Contractors who supply mountain huts, mast sites and forest crews have to bring tools, fuel and building material to places that no vehicle reaches. They need an electric cargo drone that makes short hops from the nearest track with the load on a sling below it. It travels in a panel van, and a crew of four carries it to the take-off spot. One person then makes it ready, and packs it again, by hand. It works all year in rain and dust, often on sloping ground, and is repaired in the field with ordinary hand tools. Buyers already own 66.6 V lithium chargers and will keep them.

The maker is a small metalworking and assembly firm. It has no laminating shop, and it can't keep separate left-hand and right-hand tools for the structural pieces.

| Need | Target or limit |
|---|---|
| Payload on the sling | 150 kg |
| Thrust in reserve, for 10 s | at least 1.5 times the loaded weight |
| Hover from full charge to empty | 25 min without load, 6 min with 150 kg |
| Space over the turning rotors | at most 5 m across |
| Packed for the van | at most 1.5 m wide, 2.1 m long, 0.8 m high |
| Mass without batteries | at most 80 kg |
| Any battery | at most 20 kg, changed without tools, can't go in the wrong way round |
| Charging | 66.6 V nominal |
| Standing while it is packed | stable on a 10 degree slope |
| Safety | motors can't start unless everything that folds is locked |
| Climate | -20 to 45 °C, rain and dust |
| Volume | 300 a year |

## Design

## What 150 kg on a sling asks

I budget 66 kg for the aircraft and 16 kg for each of two batteries. With the load that makes 248 kg, or 2,430 N. The pieces add up to 115 kg instead of 98, so motors and packs are chosen for 265 kg. The reserve of 1.5 sizes arms, motors and hook. The van decides how everything folds.

| Choice | Taken | Alternative | Why it loses |
|---|---|---|---|
| Rotors | four arms, two opposed 1.6 m rotors on each | four single 1.6 m rotors | twice the thrust each needs √2 × 1,700 = 2,400 rpm just to hover, the blades' limit |
| | | eight arms, one rotor each | at the same spacing the ring is 4.5 m across, 6.1 m over the tips |
| Folding | arms swing sideways | arms drop down | the front arm reaches 710 mm beyond its joint, but its axis is 545 mm above the floor |
| Frame | box beams in cast corners | welded frame | welding softens 6061-T6 where the arm's moment enters |
| Batteries | one outside each side beam | one pack | 39 kg in one lift |

Neighbouring rotor axes stand 1,730 mm apart along each side, which leaves 130 mm between tips. The diagonal is 2,573 mm, so the tips span 4.17 m.

## Turning the rotors

A rotor takes 30 N m at 1,700 rpm, which carries 248 kg, and 52 N m at 2,200 rpm. At 265 kg hover takes 30 × 265/248 = 32 N m, and a 30 mm stator gives only 30 continuously. The stator is therefore 35 mm long. It gives 35 N m continuously and 57 at the controller's peak of 300 A, so it drives directly, without a reducer. Eight shafts take 8 × 30 × 178 rad/s = 43 kW at 248 kg; with losses I allow 46 kW, and 46 × (265/248)^1.5 = 51 kW at 265 kg. Thrust grows with speed squared: (2,200/1,700)² = 1.67.

Thin air asks for more speed. The flight controller lets the top speed rise as height or heat thins the air, from 2,200 rpm at sea level and 15 °C to 2,300 at 45 °C, and to the blades' limit of 2,400 at 2,000 m. Wound for 45 rpm/V, the motors would need 2,400/45 = 53 V before losses, and drained cells give about 18 × 3 = 54. They are wound for 50 rpm/V and need 48.

The two rotors on an arm turn against each other, so their torques nearly cancel. The upper propeller pulls on its shaft and the lower one pushes. A shoulder and a circlip therefore hold the shaft both ways in two sealed 6005 bearings.

## Arms that carry a moment and still fold

At full thrust an arm lifts 608 × 1.67 = 1,020 N. At the root socket's mouth, 880 mm from the rotor axis, that is 900 N m. A carbon tube of 55 mm with a 3 mm wall has a section modulus of 6,040 mm³, so it sees 149 MPa.

The fold joint carries 1,020 × 0.71 = 720 N m. Its 12 mm pin stands in two ears whose middles are 58 mm apart. If they took all of it, each would carry 12.5 kN.

The latch bears 95.5 mm across from the pin. With one motor at peak and its partner stopped, it holds 57/0.0955 = 600 N. A roller on the lever rides over a set screw, draws the joint shut and rests 1.5 mm inside the rim of the screw's point. A sprung catch makes opening a two-step action. A magnet in the lever faces a Hall switch only when arm and lever are home, and the motors arm only when all four switches report.

Front arms fold rearward and rear arms forward. Equal joints would put them on the same line, so the front joint is 258 mm from the frame's corner and the rear one 387 mm. Folded, the tubes lie 103 mm apart. The 100 mm wide controller housings then stand side by side with 3 mm between them.

## Frame, hook and legs

Side and cross beams are 30 × 70 × 3 mm box. Tongues on the root sockets are bonded and screwed into them. Two of the four sockets lie turned over, so one casting serves every corner.

The hook hangs from a 40 mm box beam bolted under the side beams, whose middles are 380 mm apart. At 1.67 g it carries 2,460 N. The moment is 2,460 × 380/4 = 234 N m, about 70 MPa at the drilled middle. The hook swings in a clevis under a swivel, so a swinging load hardly bends its stud. It opens by radio, also under load, because a plain hook couldn't drop the load when a motor stops. Its case holds its own receiver and battery, and without power it stays shut.

The skids are bent 32 mm tubes, tied by two cross bars. By themselves they would touch the ground up to 390 mm from the middle. With the batteries out and both front arms folded first, the weight stands about 355 mm back and 540 mm up, which would leave 4 degrees of slope. A flat bar of 30 × 10 mm, screwed under each foot, carries it on to 490 mm: 135/540 is 14 degrees. About to tip, the end of a bar bears half of 76 kg, so 373 N × 105 mm = 39 N m, or 78 MPa.

## Batteries and 770 amps

Two 18-cell packs hold 2 × 66.6 × 55 = 7.3 kWh; with 45 Ah cells the empty aircraft would hover for only 22 min. The sleeve's wall is 2.5 mm, since 3 mm would bring a pack to 19.9 kg. Each slides down two guides of unequal width and plugs in as it lands. A spring finger on one guide latches it.

Loaded hover draws 51,000/66.6 = 770 A. Each copper bar is 40 × 6 mm. Where two M8 taps cross it, 144 mm² remain for the 385 A that flow to one end: 2.7 A/mm². Each motor has a 150 A fuse and a pair of 16 mm² leads. These are gripped in the outer tube and slide through the hinge; their slack is a bow inside the frame.

## How the main families are made

| Pieces | Material | Process and what it asks |
|---|---|---|
| Root and hinge sockets, latch lever, motor mount | A356, T6 | investment cast; rounded edges, fits machined or reamed |
| Arm rest | A356 | investment cast, ring bored |
| Beams, bridges, cross bars, crush sleeves, skid shoes | 6061-T6 | sawn; square ends, beams drilled in a jig, shoes tapped |
| Skids; leg sockets | 6061-T6 | bent at one 70 mm radius in temper T4, after a trial bend, as the outside stretches by 16/70 = 23%, about T4's limit, then aged to T6; milled |
| Motor base and bell | A380 | die cast, turned; 2,400 of each a year |
| Shaft, hinge pin, roller | stainless 420 | turned |
| Propeller hub; hub plate | 7075-T6 | milled; laser cut |
| Holders, deck and nose plates, brackets | 5052-H32 | laser cut, bent where needed |
| Controller covers, skid tees | PA6-GF30 | injection moulded; draft |
| Deck cover, battery lid | PC-ABS V0 | injection moulded |
| Hood, chin | ASA | injection moulded, painted |
| Battery guides | acetal | injection moulded |
| Battery sleeve | 6063-T6 | extruded, sawn, grooves milled |
| Bus bars | copper | sawn, tapped, tinned |

Tubes and blades are bought, since we don't laminate. So are stators, magnets, bearings, controllers, cells, connectors, hook, camera, radar and flight controller.

## Building and repairing it

The frame is bonded and screwed first, then bridges, load beam, hook, battery holders, deck and skids go on. Each arm is built on the bench, with its leads and controllers, and clamped into its root. Motors, propellers, nose and batteries follow. In the field a motor comes off with four M6 screws once its propeller and bell are off and its three leads are unplugged; the plugs in these leads aren't in the model yet.

The clamp screws are tightened to 3.5 N m, and to 5 N m at the root. That is well below the usual torque for M6, to spare the cast ears.

## Against the brief

| Target | Verdict |
|---|---|
| 150 kg payload | to be tested; hook rated 500 kg; with the 115 kg that the pieces add up to, hover takes 32 N m of the motors' continuous 35 |
| Thrust 1.5 × weight | to be tested, also on drained packs; with 115 kg and the load, 1.57 by speed at sea level; at 2,000 m, where the air is 18% thinner, 2,200 rpm would give only 1.3, but 2,400 rpm gives 1.57 × 0.82 × (2,400/2,200)² = 1.53 at the usual 2 °C there; at sea level and 45 °C, where the air is 9% thinner, 2,300 rpm gives 1.57 × 0.91 × (2,300/2,200)² = 1.56; missed at 2,000 m and 25 °C, where it is 24% thinner: 1.57 × 0.76 × (2,400/2,200)² = 1.42, so the load would have to come down to 265 × 1.42/1.5 - 115 = 135 kg, which the buyer is still to be asked about, or the blades must give more thrust at 2,400 rpm |
| Hover 25 and 6 min | 25 min just missed at the 115 kg that the pieces add up to: 14 × (115/98)^1.5 = 17.8 kW, so 7.33 kWh lasts 24.7 min; 25 min takes 114 kg, so the airframe must lose at least another 1 kg, and where is to be worked out; 6 min to be tested, about 8.6 min at 51 kW; no landing reserve in either |
| 5 m across | met, 4.17 m |
| Packed size | met, about 1.35 × 1.87 × 0.72 m, or 1.97 m long with rigid hubs |
| 80 kg without batteries | met at the 76 kg that the pieces add up to; to be weighed |
| Battery | met for the packs at the 19.5 kg that the pieces of each add up to, no tools, one way in; to be weighed; open for the hook's own battery, which must also change without tools and fit only one way: to be settled before the hook is bought |
| 66.6 V | met in voltage for the two packs, 18 × 3.7 V, but the buyers' chargers need an adapter lead that fits the blade plug and closes its interlock, and it has yet to be designed; not met for the hook's small battery, which the buyers' chargers don't fit and which needs one of its own |
| 10 degree slope | met by calculation, about 14 degrees in the worst folding order; to be tested |
| Motor lockout | missed for the folding blades, which only friction holds spread and no switch watches; to be tested for the arms. Rigid hubs must replace the folding ones: laid lengthwise on folded axes 370 mm apart, the blades pack to 1,970 mm; their clearance as the arms swing is to be tried |
| Climate | to be tested |
| 300 a year | no handed structural tools; the output itself isn't shown, and the hours for each aircraft are to be worked out |
| Carried by four | to be tried: 115/4 = 29 kg each, or 76/4 = 19 kg with the packs carried separately; places to grip must be settled |
| Made ready and packed by one person | to be tried, with the rigid hubs |
| Field repair with hand tools | to be tried for motors, arms and legs, which are screwed on; missed for pressed bearings, which call for a spare motor, and for the bonded frame, on which the buyer must be asked |

Trade-offs, and what they leave open:

- Adding up the pieces gives about 115 kg with batteries, 17% over budget. That still leaves 76 kg without them, but the 25 min hover stays missed until the airframe is lighter.
- The bars under the skids stand out 105 mm past the tubes' support. A hard landing on their ends can bend them; each comes off with two screws.
- If one motor stops at full load, its arm gives at most 0.78 of its hover thrust. The opposite arm must come down to match, and the other two go up to 1.22 times theirs. The partner then runs above its continuous 35 N m, so the pilot must drop the load or land within seconds; unloaded, the partner needs only 60 × 115/248 = 28 N m. With a flat battery the hook can't open, so it is tried before each flight. That doesn't close the hazard: before the drone goes on sale the hook must report its charge to the remote, and a loaded landing within the motors' time at peak must be shown.
- The model below doesn't have the rigid hubs, the lighter airframe or the plugs in the motors' leads yet, and all three must be in it before release.
- The 3 mm between folded housings leaves little for a bent arm; the tolerances of joints and clips must be added up against it.

design.py (build123d, millimetres) builds the pieces and their assembly, and ends with product, the parts list, where each made piece names the folder of its shop programs. Its other words: bodies: what moves as one, the first standing still; joins: how the copies of a body hold; joints: a tree, each at 0 in the pose drawn; stops: copies that meet at the end of a range; springs: their two ends; cables: drawn only; order: each copy with the way it comes from, and how far; show: about six seconds of the product at work; limbs: a latch, tab or flap that bends as part of its piece; carries: the load of its use; yearly: how many are made in a year; spec: the ratings, loads, sizes and flows of such a product; drives: what moves each axis; tools: tool points with their payload; balances: it walks, flies, swims or balances. Part 1 of 4:

FILE: design.py
"""Heavy-lift cargo multirotor: four folding arms, eight rotors in coaxial pairs, two batteries.

The nose points to -y. Arm pieces have X outward along the arm, Y toward the side to which it folds, Z up.
Rotor pieces have Z along the shaft, from the face of the motor mount.
"""

import functools
import math
from collections import defaultdict, namedtuple

from build123d import *


def sin(degrees):
    return math.sin(math.radians(degrees))


def cos(degrees):
    return math.cos(math.radians(degrees))


def tan(degrees):
    return math.tan(math.radians(degrees))


# ---------------------------------------------------------------- sizes
BOTH = (-1, 1)
DRAFT, SHUT_OFF, WALL, EDGE = 1.5, 3, 2.5, 4  # mouldings; walls with an opening take the larger draft
PITCH = {3: 0.5, 4: 0.7, 5: 0.8, 6: 1, 8: 1.25, 10: 1.5, 12: 1.75}  # ISO metric coarse
CLEAR = {3: 3.4, 4: 4.5, 5: 5.5, 6: 6.6, 8: 9, 12: 13}  # ISO 273 clearance holes
FITTED = {5: 5.1, 8: 8.4}  # close holes of bolts that locate
WAVE_GAP = 0.7
TAPPING_D, TAPPING_PILOT = 4.2, 3.4
CLINCH_HOLE, STANDOFF_HOLE = 5.4, 4.2  # self-clinching M4 nut and M3 standoff
SLIT_W, SLIT_SAW_D = 2, 80
SLIT_SINK = 5  # so far the saw sinks into a socket's tube seat

# Layout
ARM_Z, ARM_ANGLE, CORNER_X, CORNER_Y = 545, 37, 190, 290
ARM_LENGTH = {"front": 968, "rear": 942}  # frame corner to rotor axis
FOLD_AT = {"front": 258, "rear": 387}  # frame corner to the hinge's joint face
FOLD_ANGLE = 90 + ARM_ANGLE  # folded, an arm lies along the frame
TUBE_D, TUBE_PLAY, TUBE_WALL = 55, 0.04, 3

# Frame
BEAM_W, BEAM_H, BEAM_WALL, BEAM_END = 30, 70, 3, 60  # beams end this far from a corner
FRAME_TOP, FRAME_BOTTOM = ARM_Z + BEAM_H / 2, ARM_Z - BEAM_H / 2
CROSS_TONGUE, CROSS_SCREWS, SIDE_TONGUE, SIDE_SCREWS = 124, (74, 94, 114), 108, (74, 96)  # from a corner
TONGUE_PLAY = 0.2  # filled with structural epoxy
ROOT_FACE, ROOT_COLLAR, ROOT_COLLAR_D, ROOT_SEAT, ROOT_CORNER = 88, 76, 64, 10, 18
ROOT_SLOT_H, ROOT_SLOT_END, ROOT_BOLT = 44, 13, 26  # cable way
ROOT_CLAMP, ROOT_EAR, ROOT_CLAMP_SEAT = (62, -42), 50, 14
BRIDGE_Y, BRIDGE_W, BRIDGE_H = 171, 30, 40
LOAD_BEAM = BRIDGE_H
CRUSH_D, CRUSH_WALL, CRUSH_PLAY = {5: 8, 6: 10, 8: 12, 12: 16}, {5: 1, 6: 1.5, 8: 1.5, 12: 1.5}, 0.2  # crush sleeves by bolt size
BEAM_OUT = CORNER_X + BEAM_W / 2

# Deck with the bus bars
SHEET = 3
DECK_Z, DECK_W, DECK_L, DECK_SHOULDER, DECK_BOLT_X = FRAME_TOP + BRIDGE_H, 144, 390, 24, 50
DECK_COVER_END, DECK_PANEL_H = 162, 3
DECK_TIERS = [(112, -182, -66, 31), (120, -50, 108, 39), (104, 90, 150, 32)]  # width, from, to, height
DECK_PANELS = [(80, -150, -82, 31), (88, -34, 4, 39), (88, 16, 72, 39)]  # and the height that each stands on
DECK_LUG_X, DECK_LUG_W, DECK_LUG_OUT, DECK_LUGS = 76, 24, 88, [(-125, 16), (-28, 31), (42, 31), (134, 16)]  # y, height
BUS_X, BUS_W, BUS_T, BUS_L, INSULATOR_H, INSULATOR_STUD, INSULATOR_Y = 30, 40, 6, 300, 14, 10, 49
BUS_TAPS = {"converters": -137, "front left": -110, "front right": -80, "left battery": -18, "right battery": 18, "rear right": 80, "rear left": 110}
TAP_PITCH, TERMINAL_D, TERMINAL_L, FUSE_L = 22, 18, 32, 46  # each row has two taps a bar
GASKET_T, GASKET_FITTED = 3, 2

# Arm harness
POWER_D, SIGNAL_D, THIN_D, PACK_LEAD_D = 8, 5, 3, 12
POWER_AT, SIGNAL_AT = (10, 5), (6, 12.5)  # places in the tube
BOW_X, BOW_Y, BOW_Z, BOW_PITCH, SIGNAL_Z = 145, 165, 554, 10, 568  # the slack that folding draws out of the frame
BUNG_L, GROMMET_WALL, HINGE_GROMMET_L = 12, 1.5, 8

# Landing gear
SKID_D, SKID_WALL, SKID_BEND_R, SKID_LEAN, LEG_RAKE = 32, 2, 70, 12, 24
SKID_RISE, SKID_RAMP, SKID_FOOT_Y = 62, 38, 292
SHOE_W, SHOE_T, SHOE_L, SHOE_FROM, SHOE_SCREWS = 30, 10, 180, 310, [(18, 0), (62, 0)]  # flat bars that carry the skids' feet on past their bends
LEG_TOP = (180, 272)  # where a leg's axis meets the underside of the frame
LEG_WAY = Vector(cos(LEG_RAKE) * sin(SKID_LEAN), sin(LEG_RAKE), -cos(LEG_RAKE) * cos(SKID_LEAN))
LEG_TILT = math.degrees(math.acos(-LEG_WAY.Z))
LEG_SOCKET_D, LEG_SOCKET_L, LEG_SQUARE_L, LEG_SEAT, LEG_BOLT = 41, 95, 48, 22, 37
LEG_EAR_W, LEG_EAR_T, LEG_SCREWS = 72, 10, [(a, b * 27) for a in (-8.5, 13.5) for b in BOTH]
TEE_Z, TEE_SLEEVE, TEE_BRANCH, TEE_WALL, TEE_GAP = 171, 42, 72, 3, 0.5
TEE_LEAN = math.degrees(math.asin(LEG_WAY.X))
TEE_X = LEG_TOP[0] + (FRAME_BOTTOM - TEE_Z) * tan(SKID_LEAN)
CROSS_BAR_D, CROSS_BAR_WALL, CROSS_BAR_GAP = 25, 1.5, 19

# Fold hinge, from its joint face
CAST_EDGE, CAST_BLEND = 3, 2  # castings: outside edges, inside corners
FIXED_L, MOVING_L = 90, 105
HINGE_ROWS = [  # x, half height, reach on the pivot's side and the corner radius there
    (-90, 31.5, 32.5, 29), (-75, 32, 35, 29), (-60, 33, 42, 27), (-45, 34.5, 51, 25), (-30, 35.5, 58, 23), (-15, 36, 62, 22), (0, 36, 63, 22),
    (15, 36, 61, 22), (30, 35.5, 54, 24), (45, 34.5, 44, 27), (60, 33, 36, 29), (75, 32, 33, 29), (90, 31.5, 32.5, 29), (105, 31.5, 32.5, 29)]
FIXED_SEAT, MOVING_SEAT, CABLE_WAY_D = 12, 20, 36
PIVOT_Y, BARREL_R, EAR_R, PIN_D, PIN_PLAY = 46, 14, 16, 12, 0.04
BARREL_Z, FORK_Z, FORK_FLOOR, FORK_END, PIN_SEAT, PIN_BOSS_D = 21, 22.5, 31.5, -54, 35, 22
BUSH_D, BUSH_L, BUSH_FLANGE_D, BUSH_FLANGE_T = 16, 14, 22, 1.4
FIXED_CLAMP, FIXED_CLAMP_Z, MOVING_CLAMP, MOVING_CLAMP_Z = (-79, 39), 11, (94, 39), 20
FIXED_BOLT, MOVING_BOLT, BOLT_SEAT, BOLT_WELL_D = -34, 42, 31, 14
FIXED_SLIT_END, MOVING_SLIT_END, SLIT_RELIEF_D = -18, 36, 10  # the fixed socket's slit ends in a hole in the fork's floor
LEVER_PIN, LUG_R, LUG_Z, LUG_SLOPE, DOWEL_D, DOWEL_L, DOWEL_PRESS = (-20, -49), 11, 13.5, 35, 8, 45, 0.02
ROLLER_AT, ROLLER_D = (34, -49.5), 14  # a little outside the lever's pin, so that the load draws the lever shut
ANVIL_END, ANVIL_BACK, ANVIL_Z, ADJUSTER_Y, ADJUSTER_D, ADJUSTER_L = 24, -59, 12, -46.8, 12, 20
ADJUSTER_POINT_D = 8.5  # ISO 4026 flat point, on which the roller rests
CHEEK_Z, LEVER_END, LEVER_WEB, LEVER_OPEN = LUG_Z + WAVE_GAP, 107, -62, 45
LEVER_ROWS = [  # x, inner edge, back, half height, corner radius of the back
    (-31, -39, -65, 20.5, 10), (-8, -39, -67, 22.5, 13), (15, -39, -68, 22.5, 14), (38, -39, -68, 22.5, 14), (61, -40, -67.5, 20.5, 13), (84, -43, -66.5, 17.5, 11), (107, -47, -65, 14, 9)]
KEEPER_AT, CATCH_PIN, CATCH_PIN_D, CATCH_PIN_L, CATCH_Z, CATCH_TAIL, CATCH_OPEN = (84, -38), (80, -58), 4, 35, 6, -54, 20.5
SPRING_X, SPRING_D, SPRING_WIRE, SPRING_SEAT, SPRING_FREE = 64, 6, 0.6, 2, 15
SPRING_FITTED = CATCH_TAIL - LEVER_WEB + 2 * SPRING_SEAT
LOCK_X, LOCK_ANGLE, LOCK_SENSOR, LOCK_SENSOR_R, LOCK_MAGNET, LOCK_MAGNET_Z = 14, 29, (6, 12), 35, (4, 4), 18.3

# Rest for the folded arm, from the hinge's joint face
REST_FROM, REST_TO, REST_R, REST_Z, REST_WALL, REST_BOSS_D, REST_BOSS_Z = -146, -98, 31, 18, 2.5, 11, 22
REST_CLAMPS = [(-135, -36), (-109, -36)]
CLIP_ALONG, CLIP_W, CLIP_WALL, CLIP_FOOT, CLIP_MOUTH = 140, 28, 4, 36, 54

# Motor mount and controllers, from the rotor axis
MOUNT_FROM, MOUNT_TO, MOUNT_Y, MOUNT_WAIST, MOUNT_Z, MOUNT_SEAT, MOUNT_BOLTS = -38, 36, 35, 31, 58, 20, [(-26, 8), (8, 8)]
MOUNT_CLAMP, MOUNT_EAR_Z, MOUNT_FLANGE_T, MOUNT_WALL, MOUNT_WELL_D = (-9, -41), 11, 10, 3.5, 38
HOUSING_AT, HOUSING_L, HOUSING_H, HOUSING_W, HOUSING_BEVEL = -186, 178, 158, 100, 8
HOUSING_TAB, HOUSING_TAB_TOP, HOUSING_TAB_SCREW, HOUSING_GAP = (-44, -4), 100, (-24, 91), 0.25
HOUSING_WINDOWS, HOUSING_WINDOW_W = [(-65, -48), (0, 64)], 72  # in roof and floor, over the controllers' fins
BAND_D, BAND_W, BAND_AT = TUBE_D + 3, 8, 86  # rubber of 2 mm, squeezed by a quarter
ESC_L, ESC_W, ESC_FROM, ESC_TO, ESC_SCREW = 130, 84, 33, 73, (56, 47)
FIN_H, FIN_PITCH, FIN_GAP, FIN_GAPS = 18, 6.2, 4.4, 13
ESC_INLET, PHASE_Z, PHASE_PITCH = -45, 38, 8.5

# Motor
MOTOR_D, BELL_FROM, BELL_TO, BELL_T = 166, 10, 65, 4
BELL_VENTS, BELL_VENT_R, BELL_VENT_D = 6, 54, 28
STATOR_D, STATOR_BORE, STACK_FROM, STACK_TO, END_TURN, SLOTS = 150, 110, 17, 52, 5, 36
AIR_GAP, MAGNET_T, RING_D, POLES = 0.6, 2.4, 162, 42
BASE_D, BASE_T, MOTOR_BOLT_CIRCLE, BASE_VENT_D, BASE_VENT_R, BOND = 116, 6, 74, 16, 40, 0.06
BEARING_BORE, BEARING_D, BEARING_W, BEARING_Z, LIP_D, BEARING_PRESS = 25, 47, 12, (4, 37), 42, 0.015  # 6005-2RS, sealed on both sides, in an N7 seat
INNER_RING_D, RING_CORNER, SHOULDER_D, SHOULDER_FILLET = 32, 0.6, 31, 0.5
SHAFT_BORE, SHAFT_BORE_TO, SHAFT_FROM, FLANGE_D, FLANGE_FROM = 18, 43, 0, 58, 53  # the bore is blind, so that no rain runs down it
CIRCLIP_GROOVE_D, CIRCLIP_D, CIRCLIP_T, COVER_DEPTH = 23.9, 30, 1.2, 5  # DIN 471 for a 25 mm shaft
PILOT_D, PILOT_TO, HUB_BOLT_CIRCLE = 16, 98, 46  # the pilot takes the bell before its magnets reach the stator
DRIVE_PIN_D, DRIVE_PIN_L, DRIVE_PIN_PRESS = 5, 16, 0.02
CEILING = BELL_TO - BELL_T

# Propeller
HUB_BOSS_H, HUB_PLATE_T, HUB_W, BLADE_PIVOT = 8, 5, 58, 53
ROOT_R, ROOT_T, ROOT_L, WASHER_D, WASHER_T, BLADE_FOLD = 22, 11, 31, 42, 2, 100
BLADE_BOLT_D, BLADE_BOLT_SHANK, BLADE_BOLT_L, BLADE_BOLT_FLATS, BLADE_BOLT_HEAD = 9, 25.5, 40, 13, 5.3  # DIN 609 M8
BLADE_EYE_D, PIVOT_PLAY = 16, 0.05  # the blade turns on a sleeve that its bolt clamps between hub and plate
HUB_FLOOR = BELL_TO + HUB_BOSS_H + HUB_PLATE_T
HUB_ROOF = HUB_FLOOR + ROOT_T + 2 * WASHER_T + WAVE_GAP
BLADE_Z = HUB_FLOOR + WASHER_T + ROOT_T / 2
BLADE_ROWS = [  # radius, leading edge, trailing edge, blade angle, thickness, rise, share of aerofoil in the section
    (83, 21, -21, 0, 10, 0, 0), (105, 26, -29, 5, 10, 1, 0.3), (135, 33, -44, 12, 10.5, 3, 0.8), (170, 37, -52, 15.5, 11, 4, 1),
    (200, 38, -54, 17, 11.5, 5, 1), (250, 38, -52, 17, 11, 7, 1), (330, 37, -47, 15.5, 10.5, 11, 1), (420, 36, -42, 13.5, 9.5, 14, 1),
    (520, 35, -37, 11, 8, 17, 1), (620, 33, -32, 9.5, 6.5, 18, 1), (700, 28, -29, 8, 5.5, 18, 1), (755, 21, -27, 7, 4.5, 16, 1),
    (800, 12, -25, 6, 4, 14, 1)]
BLADE_CAMBER, BLADE_STATIONS = 0.04, 30
ROTOR_POSE = {"front left": (69, 64), "front right": (-52, -54), "rear left": (-61, -60), "rear right": (51, 50)}  # upper, lower

# Battery: X across it, outward; Y along it; heights above the floor
PACK_X, PACK_W, PACK_L, PACK_FROM, PACK_TO, PACK_WALL = 300, 124, 296, 275, 630, 2.5
LATCH_RECESS, KEY_RECESS, PACK_RECESS_Y, PACK_PORT = 38, 32, 139, (53, 139)  # the recesses differ, so that a pack can't go in turned round
GROOVE_W, GROOVE_DEPTH, PACK_RIB_W, PACK_RIB_PITCH, PACK_RIB_FROM = 5, 1, 32, 93, 311
PACK_BAND_L, PACK_BAND_FROM, PACK_BAND_TO, PACK_BAND_DEPTH = 256, 592, 626, 0.8
FOOT_W, FOOT_L, FOOT_H, FOOT_LIP, FOOT_RISE = 26, 24, 10, 4, 12
LID_Z, LID_TOP, BUMPER_TOP, BUMPER_END, LEDGE_Z, LEDGE_Y, LID_END_Y, LID_EDGE = 622, 660, 668, 162, 637, 144.5, 140, 3.5
HANDLE_W, HANDLE_RISE, HANDLE_FOOT, HANDLE_END, HANDLE_SCREW = 24, 27, 104, 130, 119
KEYPAD, KEYPAD_AT, VENT_D, VENT_PATCH_D, VENT_AT = (16, 44, 1), (49, -60), 8, 20, (-30, 70)
CELLS, CELL_T, CELL_PAD, CELL_L, CELL_TOP, CELL_POLE_Y, LINER_T = 18, 5.3, 0.85, 258, 614, 115, 4.5  # pads and liner give as the cells swell
BMS_L, BMS_T, BMS_BLOCK, BMS_BLOCK_X, PACK_LEADS = 200, 12, (16, 72, 2), 46, (14, 28)  # the block lies across from the plug, so that the leads let the lid swing open
PLUG_X, PLUG_TOP, PLUG_SCREW_Y, SOCKET_TOP, SOCKET_SCREW = -79, 640, 50, 612, (48, 596)
PLUG_BLADE_T, PLUG_BLADE_L, PLUG_BLADE_H, PLUG_FLOAT, PLUG_LEAD_IN = 8, 68, 20, 1.5, 3
HOLDER_Y, HOLDER_FROM, HOLDER_TOP, HOLDER_BACK_TOP, HOLDER_BOLT = 155, 470, 619, 610, (128, 20)
HOLDER_TOOTH = (33, 47)  # the pack's top plate rests on two teeth of each wing, inside the lid's bumpers
GUIDE_FROM, GUIDE_TOP, GUIDE_TAPER, GUIDE_FACE, GUIDE_T, GUIDE_RIB, BARB_TIP = 474, 621, 12, 145, 3, 139.8, 141.5
GUIDE_SCREWS = [(x * 18, z) for x in BOTH for z in (490, 545)]
FINGER_W, FINGER_ROOT, FINGER_TOP, FINGER_BACK, FINGER_SLOPE, FINGER_BEND = 38, 590, 665, 158, 30, 6

# Nose
NOSE_Z, RIM_Z, CHIN_Z, HOOD_TAB_Z, HOOD_BACK = FRAME_TOP + SHEET, 588, 497, 562, -203
BLEND = 6
CROWN_REAR, CROWN_FRONT, BROW, BELT = (92, -213, 696), (61, -381, 664), (79, -440, 599), (82, -443, 590)
WING_FRONT, WING_TIP, WING_ROOT, WING_END = (77, -409, 628), (226, -268, 612), (108, -205, 638), 232
ANTENNA_AT, ANTENNA_SEAT, ANTENNA_TOP, ANTENNA_D, ANTENNA_SCREW = (174, -282), 627, 672, 38, 26
HOOD_SCREWS = [(s * x, y) for s in BOTH for x, y in ((135, -250), (112, -345))]
CHIN_SCREWS = [(s * x, y) for s in BOTH for x, y in ((100, -328), (72, -392))]
FACE_FOOT, FACE_LEAN, FACE_HALF, WINDOW_W, WINDOW_TOP, WINDOW_BACK = 500, 3, (82, 71), 112, 560, -372  # the face's half width at the rim and at its foot
CHEEK_FROM, CHEEK_ANGLE, CHEEK_L, CHEEK_LEAN = (82, -437.5), 45.5, 132, 6  # how far it has leant in at the foot
SCOOP_FROM, SCOOP_VALLEY, SCOOP_DEPTH, SCOOP_RIDGE = 52, 64, 9, (84, 114)  # along the cheek; the ridge at the rim and at the foot
MAST_Y, MAST_W, MAST_T, MAST_KNEE, MAST_TILT, MAST_SCREW = -380, 44, 5, 488, 8, (12, -356)
CAMERA_Z, RADAR_W, RADAR_H, RADAR_T, RADAR_DROP, SENSOR_SCREW = 534, 76, 70, 24, 56, 12
AUTOPILOT_Y, DAMPER_AT, DAMPER_H, DAMPER_STUDS = -352, (27, 18), 10, (8, 5)
BOARD_Y, BOARD_L, BOARD_W, BOARD_T, BOARD_HOLE, STANDOFF_H = -250, 130, 64, 1.6, (60, 27), 8
MODULE_AT, CONVERTER_AT = (68, -350), (56, -338)
NOSE_WAY, SIDE_WAY, CONVERTER_WAY_Y, SENSOR_WAY_Y = (44, 24, 11), (92, -240), -318, -406  # cable ways
BOARD_PLUGS = {  # on the signal hub board
    "front left arm": (56, -11), "rear left arm": (56, 11), "front right arm": (-56, -11), "rear right arm": (-56, 11),
    "left battery": (42, 26), "right battery": (-42, 26), "left converter": (20, 24), "right converter": (-20, 24),
    "left power": (20, -15), "right power": (-20, -15),
    "receiver": (47, -26), "radar": (32, -26), "data": (11, -26), "throttle": (-10, -26), "camera": (-30, -26), "radio": (-47, -26)}


# ---------------------------------------------------------------- features
# An outline is a list of corners (u, v) or (u, v, radius), seen along an axis: Z shows x, y; X shows y, z; Y shows x, z.
Bore = namedtuple("Bore", "at along d depth kind", defaults=["drill"])  # kind: drill, flat, ream, tap, blind tap
LOW = (Align.CENTER, Align.CENTER, Align.MIN)
UP, DOWN = (0, 0, 1), (0, 0, -1)


def rect(u0, u1, v0, v1, r=0):
    return [(u0, v0, r), (u1, v0, r), (u1, v1, r), (u0, v1, r)]


def centred(width, height, r=0, at=(0, 0)):
    return rect(at[0] - width / 2, at[0] + width / 2, at[1] - height / 2, at[1] + height / 2, r)


def disc(d, at=(0, 0)):
    return centred(d, d, d / 2, at)


def mirrored(half, about="u"):
    """The half outline and its image about the u or v axis."""
    su, sv = (1, -1) if about == "u" else (-1, 1)
    return half + [(su * c[0], sv * c[1], *c[2:]) for c in reversed(half)]


def on_circle(d, count, start=0):
    return [(d / 2 * cos(start + 360 * k / count), d / 2 * sin(start + 360 * k / count)) for k in range(count)]


def turned(point, angle):
    return (point[0] * cos(angle) - point[1] * sin(angle), point[0] * sin(angle) + point[1] * cos(angle), *point[2:])


def pattern(u, v):
    return [(a * u, b * v) for a in BOTH for b in BOTH]


def rounded_path(corners):
    """For each corner: where its rounding starts, its middle (None if sharp), and where it ends."""
    path = []
    for before, corner, after in zip(corners[-1:] + corners[:-1], corners, corners[1:] + corners[:1]):
        here, r = Vector(corner[:2]), corner[2] if len(corner) > 2 else 0
        a, b = (Vector(before[:2]) - here).normalized(), (Vector(after[:2]) - here).normalized()
        half = math.acos(max(-1, min(1, a.dot(b)))) / 2
        reach = r / math.tan(half)
        path.append((here + a * reach, here + (a + b).normalized() * (r / math.sin(half) - r) if r else None, here + b * reach))
    return path


def outline(corners):
    path, edges = rounded_path(corners), []
    for (start, middle, end), following in zip(path, path[1:] + path[:1]):
        if middle is not None:
            edges.append(Edge.make_three_point_arc(start, middle, end))
        if (following[0] - end).length > 1e-5:
            edges.append(Edge.make_line(end, following[0]))
    face = Face(Wire(edges))
    return face if face.normal_at().Z > 0 else -face


def across(axis, at):
    return {"X": Plane.YZ.offset(at), "Y": Plane.XZ.offset(-at), "Z": Plane.XY.offset(at)}[axis]


def pad(axis, corners, start, end, draft=0, mode=Mode.ADD, edge=0):
    """Extrudes an outline along an axis; with draft it narrows toward the end, whose edge may be rounded."""
    way = {"X": Vector(1, 0, 0), "Y": Vector(0, 1, 0), "Z": Vector(0, 0, 1)}[axis] * math.copysign(1, end - start)
    face = across(axis, start) * outline(corners)
    if not draft:
        return extrude(face, abs(end - start), dir=way, mode=mode)
    narrower = across(axis, end) * outline(inset(corners, abs(end - start) * tan(draft)))
    solid = Solid.make_loft([face.outer_wire(), narrower.outer_wire()], ruled=True)
    return add(solid.fillet(edge, solid.faces().sort_by(Axis((0, 0, 0), way))[-1].edges()) if edge else solid, mode=mode)


def cut(axis, corners, start, end, draft=0):
    pad(axis, corners, start, end, draft, Mode.SUBTRACT)


def lump(axis, corners, start, end, edge=CAST_EDGE, mode=Mode.ADD):
    """An extrusion with the edges of both its ends rounded."""
    prism = Solid.extrude(across(axis, start) * outline(corners), across(axis, end).origin - across(axis, start).origin)
    ends = prism.faces().filter_by(getattr(Axis, axis))
    add(prism.fillet(edge, ends.edges()), mode=mode)


def blend(part, radius=CAST_BLEND):
    """Rounds the corner in which the last feature meets the rest."""
    fillet(part.edges(Select.NEW), radius)


def trim(axis, corners, start, end):
    """Takes away all that lies outside an outline."""
    scrap = across(axis, start) * outline(centred(1400, 1400)).cut(outline(corners))
    extrude(scrap, end - start, dir={"X": (1, 0, 0), "Y": (0, 1, 0), "Z": UP}[axis], mode=Mode.SUBTRACT)


def inset(corners, by):
    """The outline moved inward."""
    points = [Vector(c[:2]) for c in corners]
    hand = math.copysign(1, sum(a.cross(b).Z for a, b in zip(points, points[1:] + points[:1])))
    moved = []
    for before, here, after, corner in zip(points[-1:] + points[:-1], points, points[1:] + points[:1], corners):
        a, b = (here - before).normalized(), (after - here).normalized()
        to = here + Vector(0, 0, hand).cross(a + b) * (by / (1 + a.dot(b)))
        r = corner[2] if len(corner) > 2 else 0
        moved.append((to.X, to.Y, r and max(r - by * hand * math.copysign(1, a.cross(b).Z), 0.5)))
    return moved


def strip(line, thickness):
    """The edge view of bent sheet, lying left of a line whose corners give the inner radii."""
    points, near, far = [Vector(c[:2]) for c in line], [], []
    for k, here in enumerate(points):
        a = (here - points[k - 1] if k else points[1] - here).normalized()
        b = (points[k + 1] - here).normalized() if k < len(points) - 1 else a
        to = here + Vector(UP).cross(a + b) * (thickness / (1 + a.dot(b)))
        r, left = line[k][2] if len(line[k]) > 2 else 0, a.cross(b).Z > 0
        near.append((here.X, here.Y, r and r + thickness * left))
        far.append((to.X, to.Y, r and r + thickness * (not left)))
    return near + far[::-1]


def spin(section, mode=Mode.ADD):
    """Revolves a half section (radius, z) about Z."""
    revolve(Plane.XZ * outline(section), Axis.Z, mode=mode)


def cones(places, d, start, end, draft=DRAFT, mode=Mode.ADD):
    """Round bosses or cored holes along Z, d across at the start."""
    radii = (d / 2, d / 2 - abs(end - start) * tan(draft))[:: 1 if end > start else -1]
    with Locations(*[(x, y, min(start, end)) for x, y in places]):
        Cone(*radii, abs(end - start), align=LOW, mode=mode)


def rod(start, along, d, length, mode=Mode.ADD):
    with Locations(Plane(start, z_dir=along)):
        Cylinder(d / 2, length, align=LOW, mode=mode)


def drill(bores):
    sizes = defaultdict(list)
    for bore in bores:
        sizes[bore.d, bore.depth].append(Plane(bore.at, z_dir=bore.along))
        if bore.kind == "blind tap":
            sizes[bore.d - PITCH[bore.d], bore.depth + 2 * PITCH[bore.d]].append(Plane(bore.at, z_dir=bore.along))
    for (d, depth), planes in sizes.items():
        with Locations(*planes):
            Cylinder(d / 2, depth, align=LOW, mode=Mode.SUBTRACT)


def from_both_faces(places, half, d, depth, kind="drill"):
    return [Bore((x, y, s * half), (0, 0, -s), d, depth, kind) for s in BOTH for x, y in places]


def through(places, top, d, depth, kind="drill"):
    return [Bore((x, y, top), DOWN, d, depth, kind) for x, y in places]


def clamp_bores(at, ear):
    """For the M6 screw that closes a slit: clear above it, tapped below."""
    return [Bore((*at, ear), DOWN, CLEAR[6], ear), Bore((*at, -SLIT_W / 2), DOWN, 6, ear - SLIT_W / 2, "tap")]


def slit_outline(mouth, end, side):
    """What the slitting saw takes, from a clamp's mouth to where it runs out."""
    inner, way = side * (TUBE_D / 2 - SLIT_SINK), math.copysign(1, mouth - end)
    return rect(*sorted((end, mouth + way * SLIT_SAW_D)), *sorted((inner, inner + side * SLIT_SAW_D)), SLIT_SAW_D / 2)


def facets(planes, wall, floor, roof, rim):
    """A body between two heights, symmetric about x = 0, bounded by planes through three corners each; all edges but those at its rim are blended."""
    inside = Vector(0, -330, (floor + roof) / 2 if floor < CHIN_Z + 10 else RIM_Z + 10)
    body = Solid.make_box(600, 400, roof - floor, Plane((-300, -520, floor)))
    for corners in planes:
        for s in BOTH:
            a, b, c = (Vector(s * x, y, z) for x, y, z in corners)
            normal = (b - a).cross(c - a).normalized()
            normal *= math.copysign(1, normal.dot(a - inside))
            body = body.split(Plane(a - normal * wall, z_dir=normal), Keep.BOTTOM)
    return body.fillet(BLEND - wall, [edge for edge in body.edges() if abs(edge.center().Z - rim) > 0.01])


# ---------------------------------------------------------------- frame
def at_corner(side, cross, r=0):
    """A root socket's point, so far along the side beam and the cross beam."""
    return turned((side, cross, r), FOLD_ANGLE)


def arm_frame(sx, sy):
    """Origin at a frame corner. Two of the four arms lie turned over, so that all share their pieces."""
    heading = math.degrees(math.atan2(sy * sin(ARM_ANGLE), sx * cos(ARM_ANGLE)))
    return Pos(sx * CORNER_X, sy * CORNER_Y, ARM_Z) * Rot(0, 0, heading) * Rot(180 * (sx == sy), 0, 0)


def leg_flange(sx, sy):
    return Plane((sx * LEG_TOP[0], sy * LEG_TOP[1], FRAME_BOTTOM), x_dir=(sx * LEG_WAY.X, sy * LEG_WAY.Y, 0), z_dir=UP).location


TONGUE_Y, TONGUE_Z = BEAM_W / 2 - BEAM_WALL - TONGUE_PLAY, BEAM_H / 2 - BEAM_WALL - TONGUE_PLAY
ROOT_Y = BEAM_H / 2
ROOT_PLAN = [
    (ROOT_BOLT, -ROOT_Y + ROOT_CORNER, 4), (ROOT_BOLT, ROOT_Y - ROOT_CORNER, 4), (ROOT_SEAT, ROOT_Y, 10),
    at_corner(50, -TONGUE_Y, 20), at_corner(SIDE_TONGUE, -TONGUE_Y, TONGUE_Y), at_corner(SIDE_TONGUE, TONGUE_Y, TONGUE_Y), at_corner(54, TONGUE_Y, 11),
    at_corner(TONGUE_Y, 54, 11), at_corner(TONGUE_Y, CROSS_TONGUE, TONGUE_Y), at_corner(-TONGUE_Y, CROSS_TONGUE, TONGUE_Y),
    at_corner(-TONGUE_Y, (ROOT_Y - TONGUE_Y * cos(ARM_ANGLE)) / sin(ARM_ANGLE), 11), (ROOT_SEAT, -ROOT_Y, 10)]
ROOT_EAR_PLAN = [(16, -22, 3), (ROOT_CLAMP[0] - 10, -ROOT_EAR, 20), (ROOT_CLAMP[0] + 8, -ROOT_EAR, 8), (ROOT_CLAMP[0] + 8, -22, 3)]
ROOT_STEPS = [[at_corner(*c) for c in step] for step in (rect(BEAM_END, SIDE_TONGUE + 25, -30, 30), rect(-30, 30, BEAM_END, CROSS_TONGUE + 25))]
ROOT_SLOT = centred(300, ROOT_SLOT_H, 4)
ROOT_SLIT = slit_outline(ROOT_FACE, ROOT_BOLT - 12, -1)
TONGUE_HOLES = [*(at_corner(a, 0)[:2] for a in SIDE_SCREWS), *(at_corner(0, a)[:2] for a in CROSS_SCREWS)]
LEG_HOLES = [tuple((arm_frame(1, -1).inverse() * leg_flange(1, -1) * Pos(a, b)).position)[:2] for a, b in LEG_SCREWS]
ROOT_BORES = [
    *from_both_faces(TONGUE_HOLES, TONGUE_Z, 8, TONGUE_Z - ROOT_SLOT_H / 2, "tap"),
    *from_both_faces(LEG_HOLES, ROOT_Y, 6, ROOT_Y - ROOT_SLOT_H / 2 + 3, "tap"),
    *from_both_faces([(ROOT_BOLT, 0)], ROOT_Y, FITTED[5], 10),
    *clamp_bores(ROOT_CLAMP, ROOT_CLAMP_SEAT)]


def tube_seat(mouth, floor, d=TUBE_D):
    """A bore along X with its lead-in."""
    way = (math.copysign(1, floor - mouth), 0, 0)
    rod((mouth, 0, 0), way, d, abs(floor - mouth), Mode.SUBTRACT)
    with Locations(Plane((mouth, 0, 0), z_dir=way)):
        Cone(d / 2 + 0.8, d / 2, 0.8, align=LOW, mode=Mode.SUBTRACT)


@functools.cache
def root_body():
    """The socket without its bores: a sleeve, and two plates that carry the tongues."""
    with BuildPart() as body:
        lump("X", centred(BEAM_H, BEAM_H, ROOT_CORNER), -8, ROOT_COLLAR, CAST_BLEND)
        lump("Z", ROOT_EAR_PLAN, -ROOT_CLAMP_SEAT, ROOT_CLAMP_SEAT, CAST_BLEND)
        blend(body)
        lump("Z", ROOT_PLAN, -ROOT_Y, ROOT_Y, CAST_BLEND)
        lump("X", disc(ROOT_COLLAR_D), ROOT_BOLT, ROOT_FACE, 1.5)
        fillet(body.faces().filter_by(Plane.YZ).sort_by_distance((ROOT_COLLAR, ROOT_Y - 2.5, 0))[0].inner_wires().edges(), 0.8)
        for step in ROOT_STEPS:
            for s in BOTH:
                cut("Z", step, s * TONGUE_Z, s * ROOT_Y)
        lump("X", ROOT_SLOT, ROOT_SLOT_END, -CROSS_TONGUE - 10, mode=Mode.SUBTRACT)
    return body.part


def make_root_socket():
    with BuildPart() as socket:
        add(root_body())
        tube_seat(ROOT_FACE, ROOT_SEAT)
        cut("Z", ROOT_SLIT, -SLIT_W / 2, SLIT_W / 2)
        drill(ROOT_BORES)
    return socket.part


Beam = namedtuple("Beam", "width height bores length")  # box section along X
Sleeve = namedtuple("Sleeve", "bolt length")  # goes in through one wall and keeps its bolt from crushing the box
FRAME_SLEEVE, HOLDER_SLEEVE = Sleeve(8, BEAM_H + BRIDGE_H - 2 * BEAM_WALL), Sleeve(6, BEAM_W - BEAM_WALL)
DECK_SLEEVE, HOOK_SLEEVE = Sleeve(5, BRIDGE_H - BEAM_WALL), Sleeve(12, LOAD_BEAM - BEAM_WALL)


def tongue_holes(end, screws):
    return from_both_faces([(s * (end - a), 0) for s in BOTH for a in screws], BEAM_H / 2, FITTED[8], BEAM_WALL)


def sleeved(centres, entry, size):
    """Holes through both walls; entry leads from a centre to the face by which the sleeve goes in."""
    entry = Vector(entry)
    return [Bore(tuple(Vector(at) + entry * s), tuple(entry.normalized() * -s), d, BEAM_WALL) for s, d in ((1, CRUSH_D[size] + CRUSH_PLAY), (-1, CLEAR[size])) for at in centres]


def either_side(x):
    return [(s * x, 0) for s in BOTH]


CROSS_BEAM = Beam(BEAM_W, BEAM_H, tongue_holes(CORNER_X, CROSS_SCREWS), 2 * (CORNER_X - BEAM_END))
SIDE_BEAM = Beam(BEAM_W, BEAM_H, [
    *tongue_holes(CORNER_Y, SIDE_SCREWS), *sleeved(either_side(BRIDGE_Y), (0, 0, BEAM_H / 2), 8), *sleeved([(0, 0)], (0, 0, -BEAM_H / 2), 8),
    *sleeved([(x, 0, z) for x, z in pattern(*HOLDER_BOLT)], (0, -BEAM_W / 2, 0), 6)], 2 * (CORNER_Y - BEAM_END))
BRIDGE = Beam(BRIDGE_W, BRIDGE_H, [*sleeved(either_side(CORNER_X), (0, 0, -BRIDGE_H / 2), 8), *sleeved(either_side(DECK_BOLT_X), (0, 0, BRIDGE_H / 2), 5)], 2 * BEAM_OUT)
CARGO_BEAM = Beam(LOAD_BEAM, LOAD_BEAM, [*sleeved(either_side(CORNER_X), (0, 0, LOAD_BEAM / 2), 8), *sleeved([(0, 0)], (0, 0, -LOAD_BEAM / 2), 12)], 2 * BEAM_OUT)


def box_beam(beam):
    with BuildPart() as part:
        with BuildSketch(Plane.YZ):
            RectangleRounded(beam.width, beam.height, BEAM_WALL)
            Rectangle(beam.width - 2 * BEAM_WALL, beam.height - 2 * BEAM_WALL, mode=Mode.SUBTRACT)
        extrude(amount=beam.length / 2, both=True)
        drill(beam.bores)
    return part.part


def make_cross_beam():
    return box_beam(CROSS_BEAM)


def make_side_beam():
    return box_beam(SIDE_BEAM)


def make_bridge():
    return box_beam(BRIDGE)


def make_load_beam():
    return box_beam(CARGO_BEAM)


def crush_sleeve(sleeve):
    with BuildPart() as part:
        with BuildSketch():
            Circle(CRUSH_D[sleeve.bolt] / 2)
            Circle(CRUSH_D[sleeve.bolt] / 2 - CRUSH_WALL[sleeve.bolt], mode=Mode.SUBTRACT)
        extrude(amount=sleeve.length)
    return part.part


def make_frame_sleeve():
    return crush_sleeve(FRAME_SLEEVE)


def make_holder_sleeve():
    return crush_sleeve(HOLDER_SLEEVE)


def make_deck_sleeve():
    return crush_sleeve(DECK_SLEEVE)


def make_hook_sleeve():
    return crush_sleeve(HOOK_SLEEVE)


Plate = namedtuple("Plate", "thickness edge openings bores", defaults=[(), ()])  # flat sheet on z = 0


def flat_plate(plate):
    with BuildPart() as part:
        pad("Z", plate.edge, 0, plate.thickness)
        for opening in plate.openings:
            cut("Z", opening, 0, plate.thickness)
        drill(plate.bores)
    return part.part


def tap(row, pole, side):
    """Where a terminal stands: plus is the left bar, and side picks the left or right tap of its row."""
    return pole * BUS_X + side * TAP_PITCH / 2, BUS_TAPS[row]


def lugged(end):
    """The deck's outline with its lugs, up to where it ends at the rear."""
    side, half = DECK_W / 2, DECK_LUG_W / 2
    lugs = [c for y, _ in DECK_LUGS for c in ((side, y - half, 2), (DECK_LUG_OUT, y - half, 8), (DECK_LUG_OUT, y + half, 8), (side, y + half, 2))]
    return mirrored([(side, -DECK_L / 2, 10), *lugs, (side, end, 10)], "v")


TERMINAL_WAY, DECK_SCREWS = TERMINAL_D + 4, [(s * DECK_LUG_X, y) for s in BOTH for y, _ in DECK_LUGS]
DECK_PLATE = Plate(SHEET, lugged(DECK_L / 2), [
    *[centred(TAP_PITCH + TERMINAL_WAY, TERMINAL_WAY, TERMINAL_WAY / 2, (s * BUS_X, y)) for s in BOTH for y in BUS_TAPS.values()],
    *[disc(CLEAR[5], at) for at in pattern(DECK_BOLT_X, BRIDGE_Y) + pattern(BUS_X, INSULATOR_Y)], *[disc(CLEAR[4], at) for at in DECK_SCREWS]])
DECK_GASKET = Plate(GASKET_T, inset(lugged(DECK_COVER_END), 0.8), [  # it lies under the cover's rim and grips each terminal
    *[disc(TERMINAL_D - 0.5, tap(row, pole, side)) for row in BUS_TAPS for pole in BOTH for side in BOTH], *[disc(21, at) for at in pattern(BUS_X, INSULATOR_Y)],
    *[disc(11, (s * DECK_BOLT_X, -BRIDGE_Y)) for s in BOTH], *[disc(9, at) for at in DECK_SCREWS]])
BUS_BORES = [*through(either_side(INSULATOR_Y), BUS_T / 2, CLEAR[5], BUS_T), *through([(x, s * TAP_PITCH / 2) for x in BUS_TAPS.values() for s in BOTH], BUS_T / 2, 8, BUS_T, "tap")]


def make_deck_plate():
    return flat_plate(DECK_PLATE)


def make_deck_gasket():
    return flat_plate(DECK_GASKET)


def make_bus_bar():
    with BuildPart() as bar:
        Box(BUS_L, BUS_W, BUS_T)
        drill(BUS_BORES)
    return bar.part


@functools.cache
def deck_body(wall=0):
    with BuildPart() as body:
        pad("Z", inset(rect(-DECK_W / 2, DECK_W / 2, -DECK_L / 2, DECK_COVER_END, 10), wall), 0, DECK_SHOULDER - wall, SHUT_OFF, edge=EDGE - wall)
        tiers = [(rect(-width / 2, width / 2, start, end, 12), DECK_SHOULDER - 6, height, 8) for width, start, end, height in DECK_TIERS]
        lugs = [(centred(2 * DECK_LUG_OUT, DECK_LUG_W, 8, (0, y)), 0, height, SHUT_OFF) for y, height in DECK_LUGS]
        for corners, foot, height, draft in tiers + lugs:
            pad("Z", inset(corners, wall), foot, height - wall, draft, edge=EDGE - wall)
        for width, start, end, height in DECK_PANELS:
            pad("Z", inset(rect(-width / 2, width / 2, start, end, 10), wall / 2), height - wall - 1, height + DECK_PANEL_H - wall, 40)
    return body.part


def make_deck_cover():
    with BuildPart() as cover:
        add(deck_body())
        add(deck_body(WALL), mode=Mode.SUBTRACT)
        for y, height in DECK_LUGS:
            places = [(s * DECK_LUG_X, y) for s in BOTH]
            cones(places, 8, -GASKET_FITTED, height - 1, -1)
            cones(places, TAPPING_PILOT + 0.1, -GASKET_FITTED, height - WALL, 0.5, Mode.SUBTRACT)
    return cover.part


# ---------------------------------------------------------------- landing gear
LEG_R, LEG_COLLAR, LEG_BORE_D = LEG_SOCKET_D / 2, disc(LEG_SOCKET_D - 1), SKID_D + 0.1
LEG_SIDE = [(-LEG_R, LEG_R * tan(LEG_TILT)), (LEG_R, -LEG_R * tan(LEG_TILT)), (LEG_R, -LEG_SOCKET_L), (-LEG_R, -LEG_SOCKET_L)]
LEG_STEP = [turned(c, -LEG_TILT) for c in rect(-60, 90, -130, -LEG_EAR_T)]
LEG_DOWN = (-sin(LEG_TILT), 0, -cos(LEG_TILT))
LEG_BORES = [
    *[Bore((a * cos(LEG_TILT), b, -a * sin(LEG_TILT)), LEG_DOWN, CLEAR[6], LEG_EAR_T) for a, b in LEG_SCREWS],
    Bore((LEG_R, 0, -LEG_BOLT), (-1, 0, 0), CLEAR[6], LEG_SOCKET_D)]


def make_leg_socket():
    """Z runs up the leg."""
    with BuildPart() as socket:
        pad("Y", LEG_SIDE, -LEG_EAR_W / 2, LEG_EAR_W / 2)
        for s in BOTH:
            cut("Y", LEG_STEP, s * LEG_R, s * LEG_EAR_W / 2)
        trim("Z", LEG_COLLAR, -LEG_SOCKET_L, -LEG_SQUARE_L)
        rod((0, 0, -LEG_SOCKET_L), UP, LEG_BORE_D, LEG_SOCKET_L - LEG_SEAT, Mode.SUBTRACT)
        cones([(0, 0)], LEG_BORE_D + 1.6, -LEG_SOCKET_L, 0.8 - LEG_SOCKET_L, 45, Mode.SUBTRACT)
        drill(LEG_BORES)
    return socket.part


def leg_frame(sx, sy):
    return leg_flange(sx, sy) * Rot(0, -LEG_TILT, 0)


SKID_FRAME = Plane((LEG_TOP[0], 0, FRAME_BOTTOM), x_dir=(0, 1, 0), z_dir=(cos(SKID_LEAN), 0, sin(SKID_LEAN))).location
SKID_DROP = (FRAME_BOTTOM - SHOE_T - SKID_D / 2) / cos(SKID_LEAN)
SHOE_X = LEG_TOP[0] + SKID_DROP * sin(SKID_LEAN)
SKID_LINE = mirrored([
    (LEG_TOP[1] + LEG_SEAT * sin(LEG_RAKE), -LEG_SEAT * cos(LEG_RAKE)), (LEG_TOP[1] + SKID_DROP * tan(LEG_RAKE), -SKID_DROP),
    (SKID_FOOT_Y, -SKID_DROP), (SKID_FOOT_Y - SKID_RISE / tan(SKID_RAMP), SKID_RISE - SKID_DROP)], "v")
SKID_BOLTS = [Plane(SKID_FRAME.inverse() * leg_frame(1, sy) * Pos(SKID_D / 2, 0, -LEG_BOLT)) for sy in BOTH]
SHOE_BOLTS = [Plane(SKID_FRAME.inverse() * Pos(SHOE_X, sy * (SHOE_FROM + a), SHOE_T + SKID_D)) for sy in BOTH for a, _ in SHOE_SCREWS]
SKID_BORES = [*[Bore(tuple(p.origin), tuple(-p.x_dir), CLEAR[6], SKID_D) for p in SKID_BOLTS],
              *[Bore(tuple(p.origin), tuple(-p.z_dir), CLEAR[6], SKID_D) for p in SHOE_BOLTS]]
SKID_SHOE = Plate(SHOE_T, rect(0, SHOE_L, -SHOE_W / 2, SHOE_W / 2), (), through(SHOE_SCREWS, SHOE_T, 6, SHOE_T, "tap"))


def make_skid():
    with BuildPart() as skid:
        with BuildLine() as centre:
            FilletPolyline(*SKID_LINE, radius=SKID_BEND_R)
        with BuildSketch(Plane(SKID_LINE[0], z_dir=Vector(SKID_LINE[1]) - Vector(SKID_LINE[0]))):
            Circle(SKID_D / 2)
            Circle(SKID_D / 2 - SKID_WALL, mode=Mode.SUBTRACT)
        sweep(path=centre.wire())
        drill(SKID_BORES)
    return skid.part


def make_skid_shoe():
    return flat_plate(SKID_SHOE)


CROSS_BAR_L = 2 * (TEE_X - CROSS_BAR_GAP)


def make_cross_bar():
    with BuildPart() as bar:
        with BuildSketch(Plane.YZ):
            Circle(CROSS_BAR_D / 2)
            Circle(CROSS_BAR_D / 2 - CROSS_BAR_WALL, mode=Mode.SUBTRACT)
        extrude(amount=CROSS_BAR_L / 2, both=True)
    return bar.part


def on_leg(x, y, r=0):
    return turned((x, y, r), -TEE_LEAN)


TEE_SCREWS = [on_leg(-25, 32)[:2], on_leg(-25, -32)[:2], (31, 23), (24, -24)]
TEE_EDGE = [on_leg(-32, TEE_SLEEVE, 5), on_leg(-32, 22, 5), on_leg(-20.5, 14, 5), on_leg(-20.5, -14, 5), on_leg(-32, -22, 5), on_leg(-32, -TEE_SLEEVE, 5),
            on_leg(24, -TEE_SLEEVE, 3), (44, -17, 10), (TEE_BRANCH, -17, 1), (TEE_BRANCH, 17, 1), (50, 17, 10), on_leg(24, TEE_SLEEVE, 3)]


@functools.cache
def tee_body(hand):
    """One half of a tee, outside: X along the cross bar, parted at z = 0. The half with the screw bosses is the mirror image."""
    up_leg = Vector(sin(TEE_LEAN), hand * cos(TEE_LEAN))
    edge = [(x, hand * y, r) for x, y, r in TEE_EDGE]
    with BuildPart() as body:
        rod(up_leg * -60, up_leg, SKID_D + 2 * TEE_WALL, 120)
        rod((0, 0, 0), (1, 0, 0), CROSS_BAR_D + 2 * TEE_WALL, TEE_BRANCH + 5)
        pad("Z", centred(200, 200), 0, TEE_GAP + TEE_WALL)
        pad("Z", edge, TEE_GAP, 21, SHUT_OFF, Mode.INTERSECT)
        if hand < 0:
            cones([(x, -y) for x, y in TEE_SCREWS], 9, TEE_WALL, 12, 1)
    return body.part


def tee_half(hand):
    up_leg = Vector(sin(TEE_LEAN), hand * cos(TEE_LEAN))
    with BuildPart() as half:
        add(tee_body(hand))
        rod(up_leg * -60, up_leg, SKID_D, 120, Mode.SUBTRACT)
        rod((0, 0, 0), (1, 0, 0), CROSS_BAR_D, TEE_BRANCH + 5, Mode.SUBTRACT)
        cones([(x, hand * y) for x, y in TEE_SCREWS], CLEAR[4] + 0.1 if hand > 0 else TAPPING_PILOT + 0.1, 0, 12, 0.5, Mode.SUBTRACT)
    return half.part


def make_tee_cap():
    return tee_half(1)


def make_tee_body():
    return tee_half(-1)


# ---------------------------------------------------------------- fold hinge
FIXED_EAR = [(FIXED_CLAMP[0] - 8, 20, 5), (FIXED_CLAMP[0] - 8, FIXED_CLAMP[1] + 7, 7), (FIXED_CLAMP[0] + 10, FIXED_CLAMP[1] + 7, 30), (-24, 20, 3.5)]
MOVING_EAR_R, MOVING_EAR_FLARE = 7.5, 30  # its foot widens toward the knuckle

MOVING_EAR_OUT = MOVING_CLAMP[1] + MOVING_EAR_R
MOVING_EAR_CORNER = MOVING_CLAMP[0] - MOVING_EAR_R * tan(45 - MOVING_EAR_FLARE / 2)
MOVING_EAR = [(MOVING_EAR_CORNER - (MOVING_EAR_OUT - 10) * tan(MOVING_EAR_FLARE), 10, 4), (MOVING_CLAMP[0] + MOVING_EAR_R, 10, 4),
              (MOVING_CLAMP[0] + MOVING_EAR_R, MOVING_EAR_OUT, MOVING_EAR_R), (MOVING_EAR_CORNER, MOVING_EAR_OUT, MOVING_EAR_R)]
MOVING_RIB = rect(24, MOVING_CLAMP[0], 20, MOVING_CLAMP[1] + 4, 3)
LUG_CORNER = (LEVER_PIN[0] - LUG_R * tan(LUG_SLOPE / 2), LEVER_PIN[1] - LUG_R)
LUG_PLAN = [(LUG_CORNER[0] - 66 * cos(LUG_SLOPE), LUG_CORNER[1] + 66 * sin(LUG_SLOPE), 3.5), (*LUG_CORNER, LUG_R),
            (LEVER_PIN[0] + LUG_R, LUG_CORNER[1], LUG_R), (LEVER_PIN[0] + LUG_R, LUG_CORNER[1] + 66 * sin(LUG_SLOPE), 4)]
ANVIL_PLAN = rect(-4, ANVIL_END, ANVIL_BACK, -24, 3.5)
KEEPER_RIB = rect(45, 96, -7, 7, 6.5)  # the shut lever lies on it
FIXED_PLAN = [  # a groove parts the joint face from the ears' roots
    (-100, -70), (0, -70), (0, PIVOT_Y - EAR_R - 4), (-3, PIVOT_Y - EAR_R - 4, 2), (-3, PIVOT_Y - EAR_R, 2), (EAR_R, PIVOT_Y - EAR_R, EAR_R),
    (EAR_R, PIVOT_Y + EAR_R, EAR_R), (-100, PIVOT_Y + EAR_R)]
MOVING_PLAN = [
    (0, -70), (115, -70), (115, 70), (-BARREL_R + (70 - PIVOT_Y - BARREL_R * tan(30)) / tan(30), 70), (-BARREL_R, PIVOT_Y + BARREL_R * tan(30), BARREL_R),
    (-BARREL_R, PIVOT_Y - BARREL_R, BARREL_R), (3, PIVOT_Y - BARREL_R, 2), (3, PIVOT_Y - BARREL_R - 4, 2), (0, PIVOT_Y - BARREL_R - 4)]
FORK_CUTS = [(rect(FORK_END, 40, -FORK_Z, FORK_Z, 9), FORK_FLOOR), (rect(-8.5, 40, -FORK_Z, FORK_Z, 5.5), PIVOT_Y - EAR_R - 2)]  # outline and floor
EAR_ROOM = [(-30, PIVOT_Y - EAR_R - 3, 3), (8, PIVOT_Y - EAR_R - 3, EAR_R), (23, 50, 20), (33, 80, 3), (-30, 80, 3)]
FIXED_SLIT, MOVING_SLIT = slit_outline(-FIXED_L, FIXED_SLIT_END, 1), slit_outline(MOVING_L, MOVING_SLIT_END, 1)


def socket_bores(bolt, clamp, ear):
    return [*from_both_faces([(bolt, 0)], BOLT_SEAT + 5, BOLT_WELL_D, 5, "flat"), *from_both_faces([(bolt, 0)], BOLT_SEAT, FITTED[5], 8), *clamp_bores(clamp, ear)]


FIXED_BORES = [*socket_bores(FIXED_BOLT, FIXED_CLAMP, FIXED_CLAMP_Z), *from_both_faces([(0, PIVOT_Y)], PIN_SEAT + 2, PIN_BOSS_D, 2, "flat"),
               Bore((0, PIVOT_Y, PIN_SEAT), DOWN, PIN_D, 2 * PIN_SEAT, "ream"), Bore((*LEVER_PIN, LUG_Z), DOWN, DOWEL_D + 0.05, 2 * LUG_Z, "ream"),
               Bore((FIXED_BOLT, FORK_FLOOR, 0), (0, -1, 0), SLIT_RELIEF_D, FORK_FLOOR - TUBE_D / 2 + 1)]
MOVING_BORES = [*socket_bores(MOVING_BOLT, MOVING_CLAMP, MOVING_CLAMP_Z), Bore((0, PIVOT_Y, BARREL_Z), DOWN, BUSH_D, 2 * BARREL_Z, "ream"),
                Bore((0, ADJUSTER_Y, 0), (1, 0, 0), ADJUSTER_D, ANVIL_END, "tap")]
LOCK_WAY = Vector(0, -cos(LOCK_ANGLE), sin(LOCK_ANGLE))
MOVING_JIG = [Bore((*KEEPER_AT, 0), (0, 1, 0), 5, 11, "tap"), Bore(tuple(Vector(LOCK_X, 0, 0) + LOCK_WAY * 37), tuple(-LOCK_WAY), LOCK_SENSOR[0] + 0.1, 20)]


@functools.cache
def hinge_body():
    """Both sockets are parts of one body, which swells at the knuckle and tapers to the tubes."""
    with BuildPart() as body:
        loft([across("X", x) * outline(mirrored([(-half, half, half), (reach, half, r)])) for x, half, reach, r in HINGE_ROWS])
    return body.part


@functools.cache
def fixed_body():
    """The socket without its fork and its bores."""
    with BuildPart() as body:
        add(hinge_body())
        for corners, half in ((LUG_PLAN, LUG_Z), (FIXED_EAR, FIXED_CLAMP_Z)):
            lump("Z", corners, -half, half)
            blend(body)
        trim("Z", FIXED_PLAN, -40, 40)
        rod((0, PIVOT_Y, -PIN_SEAT), UP, PIN_BOSS_D, 2 * PIN_SEAT)
    return body.part


def make_fixed_socket():
    with BuildPart() as socket:
        add(fixed_body())
        for corners, floor in FORK_CUTS:
            cut("Y", corners, floor, 80)
        tube_seat(-FIXED_L, -FIXED_SEAT)
        cut("X", disc(CABLE_WAY_D), -FIXED_SEAT, 0)
        cut("Z", FIXED_SLIT, -SLIT_W / 2, SLIT_W / 2)
        drill(FIXED_BORES)
    return socket.part


@functools.cache
def moving_body():
    """The socket without its bores."""
    with BuildPart() as body:
        add(hinge_body())
        for feature in (("Z", ANVIL_PLAN, -ANVIL_Z, ANVIL_Z), ("Z", MOVING_RIB, -5, 5, CAST_BLEND), ("Y", KEEPER_RIB, KEEPER_AT[1], -24, 1.5),
                        ("Z", MOVING_EAR, -MOVING_CLAMP_Z, MOVING_CLAMP_Z, 1.5)):
            lump(*feature)
            blend(body)
        trim("Z", MOVING_PLAN, -40, 40)
        for s in BOTH:
            lump("Z", EAR_ROOM, s * (BARREL_Z - 0.5), s * 45, CAST_BLEND, Mode.SUBTRACT)
            rod((0, PIVOT_Y, 0), (0, 0, s), BUSH_FLANGE_D + 2, BARREL_Z)
    return body.part


def make_moving_socket():
    with BuildPart() as socket:
        add(moving_body())
        tube_seat(MOVING_L, MOVING_SEAT)
        cut("X", disc(CABLE_WAY_D), 0, MOVING_SEAT)
        cut("Z", MOVING_SLIT, -SLIT_W / 2, SLIT_W / 2)
        drill([*MOVING_BORES, *MOVING_JIG])
    return socket.part


PIN_HEAD_D, PIN_HEAD_T, PIN_KEY, PIN_KEY_DEPTH = 18, 3, 5, 6
PIN_R, PIN_TIP = (PIN_D - PIN_PLAY) / 2, 0.1 - 2 * PIN_SEAT
PIN_SHANK = [(PIN_R - 0.5, PIN_TIP), (PIN_R, PIN_TIP + 0.5), (PIN_R, 0), (PIN_HEAD_D / 2, 0)]
PIN_HEAD = [(PIN_HEAD_D / 2 - 0.5, PIN_HEAD_T), (PIN_HEAD_D / 2, PIN_HEAD_T - 0.5)]
PIN_BORE = Bore((0, 0, PIN_TIP), UP, 6, 13, "blind tap")


def make_hinge_pin():
    with BuildPart() as pin:
        spin([(0, PIN_TIP), *PIN_SHANK, *PIN_HEAD[::-1], (0, PIN_HEAD_T)])
        with BuildSketch(Plane.XY.offset(PIN_HEAD_T)):
            RegularPolygon(PIN_KEY / 2, 6, major_radius=False)
        extrude(amount=-PIN_KEY_DEPTH, mode=Mode.SUBTRACT)
        drill([Bore((0, 0, PIN_HEAD_T), DOWN, PIN_KEY, PIN_KEY_DEPTH + 2), PIN_BORE])
    return pin.part


BUSH_R = (BUSH_D + 0.04) / 2  # pressed in
BUSH_OUTSIDE = [(BUSH_R - 0.4, -BUSH_L), (BUSH_R, 1 - BUSH_L), (BUSH_R, 0), (BUSH_FLANGE_D / 2, 0)]
BUSH_MOUTH = [(PIN_D / 2 + 0.4, BUSH_FLANGE_T), (PIN_D / 2, BUSH_FLANGE_T - 0.4)]
BUSH_BORE = [(PIN_D / 2 + 0.4, -BUSH_L), (PIN_D / 2, 0.4 - BUSH_L)]


def make_hinge_bush():
    with BuildPart() as bush:
        spin([*BUSH_OUTSIDE, (BUSH_FLANGE_D / 2, BUSH_FLANGE_T), *BUSH_MOUTH, *BUSH_BORE[::-1]])
    return bush.part


# Wide open, the end of the lever's back lies on the lug's slope.
LEVER_HEEL = LEVER_PIN[0] - ((LEVER_PIN[1] - LEVER_WEB) * cos(LEVER_OPEN - LUG_SLOPE) - LUG_R) / sin(LEVER_OPEN - LUG_SLOPE)
LEVER_PLAN = [(LEVER_HEEL, -72), (98, -72), (LEVER_END - 0.5, -63, 3), (LEVER_END - 0.5, -51, 6), (90, -36), (LEVER_HEEL, -36, 13)]
LEVER_STOP = rect(49, 55, -6, 6, 2)
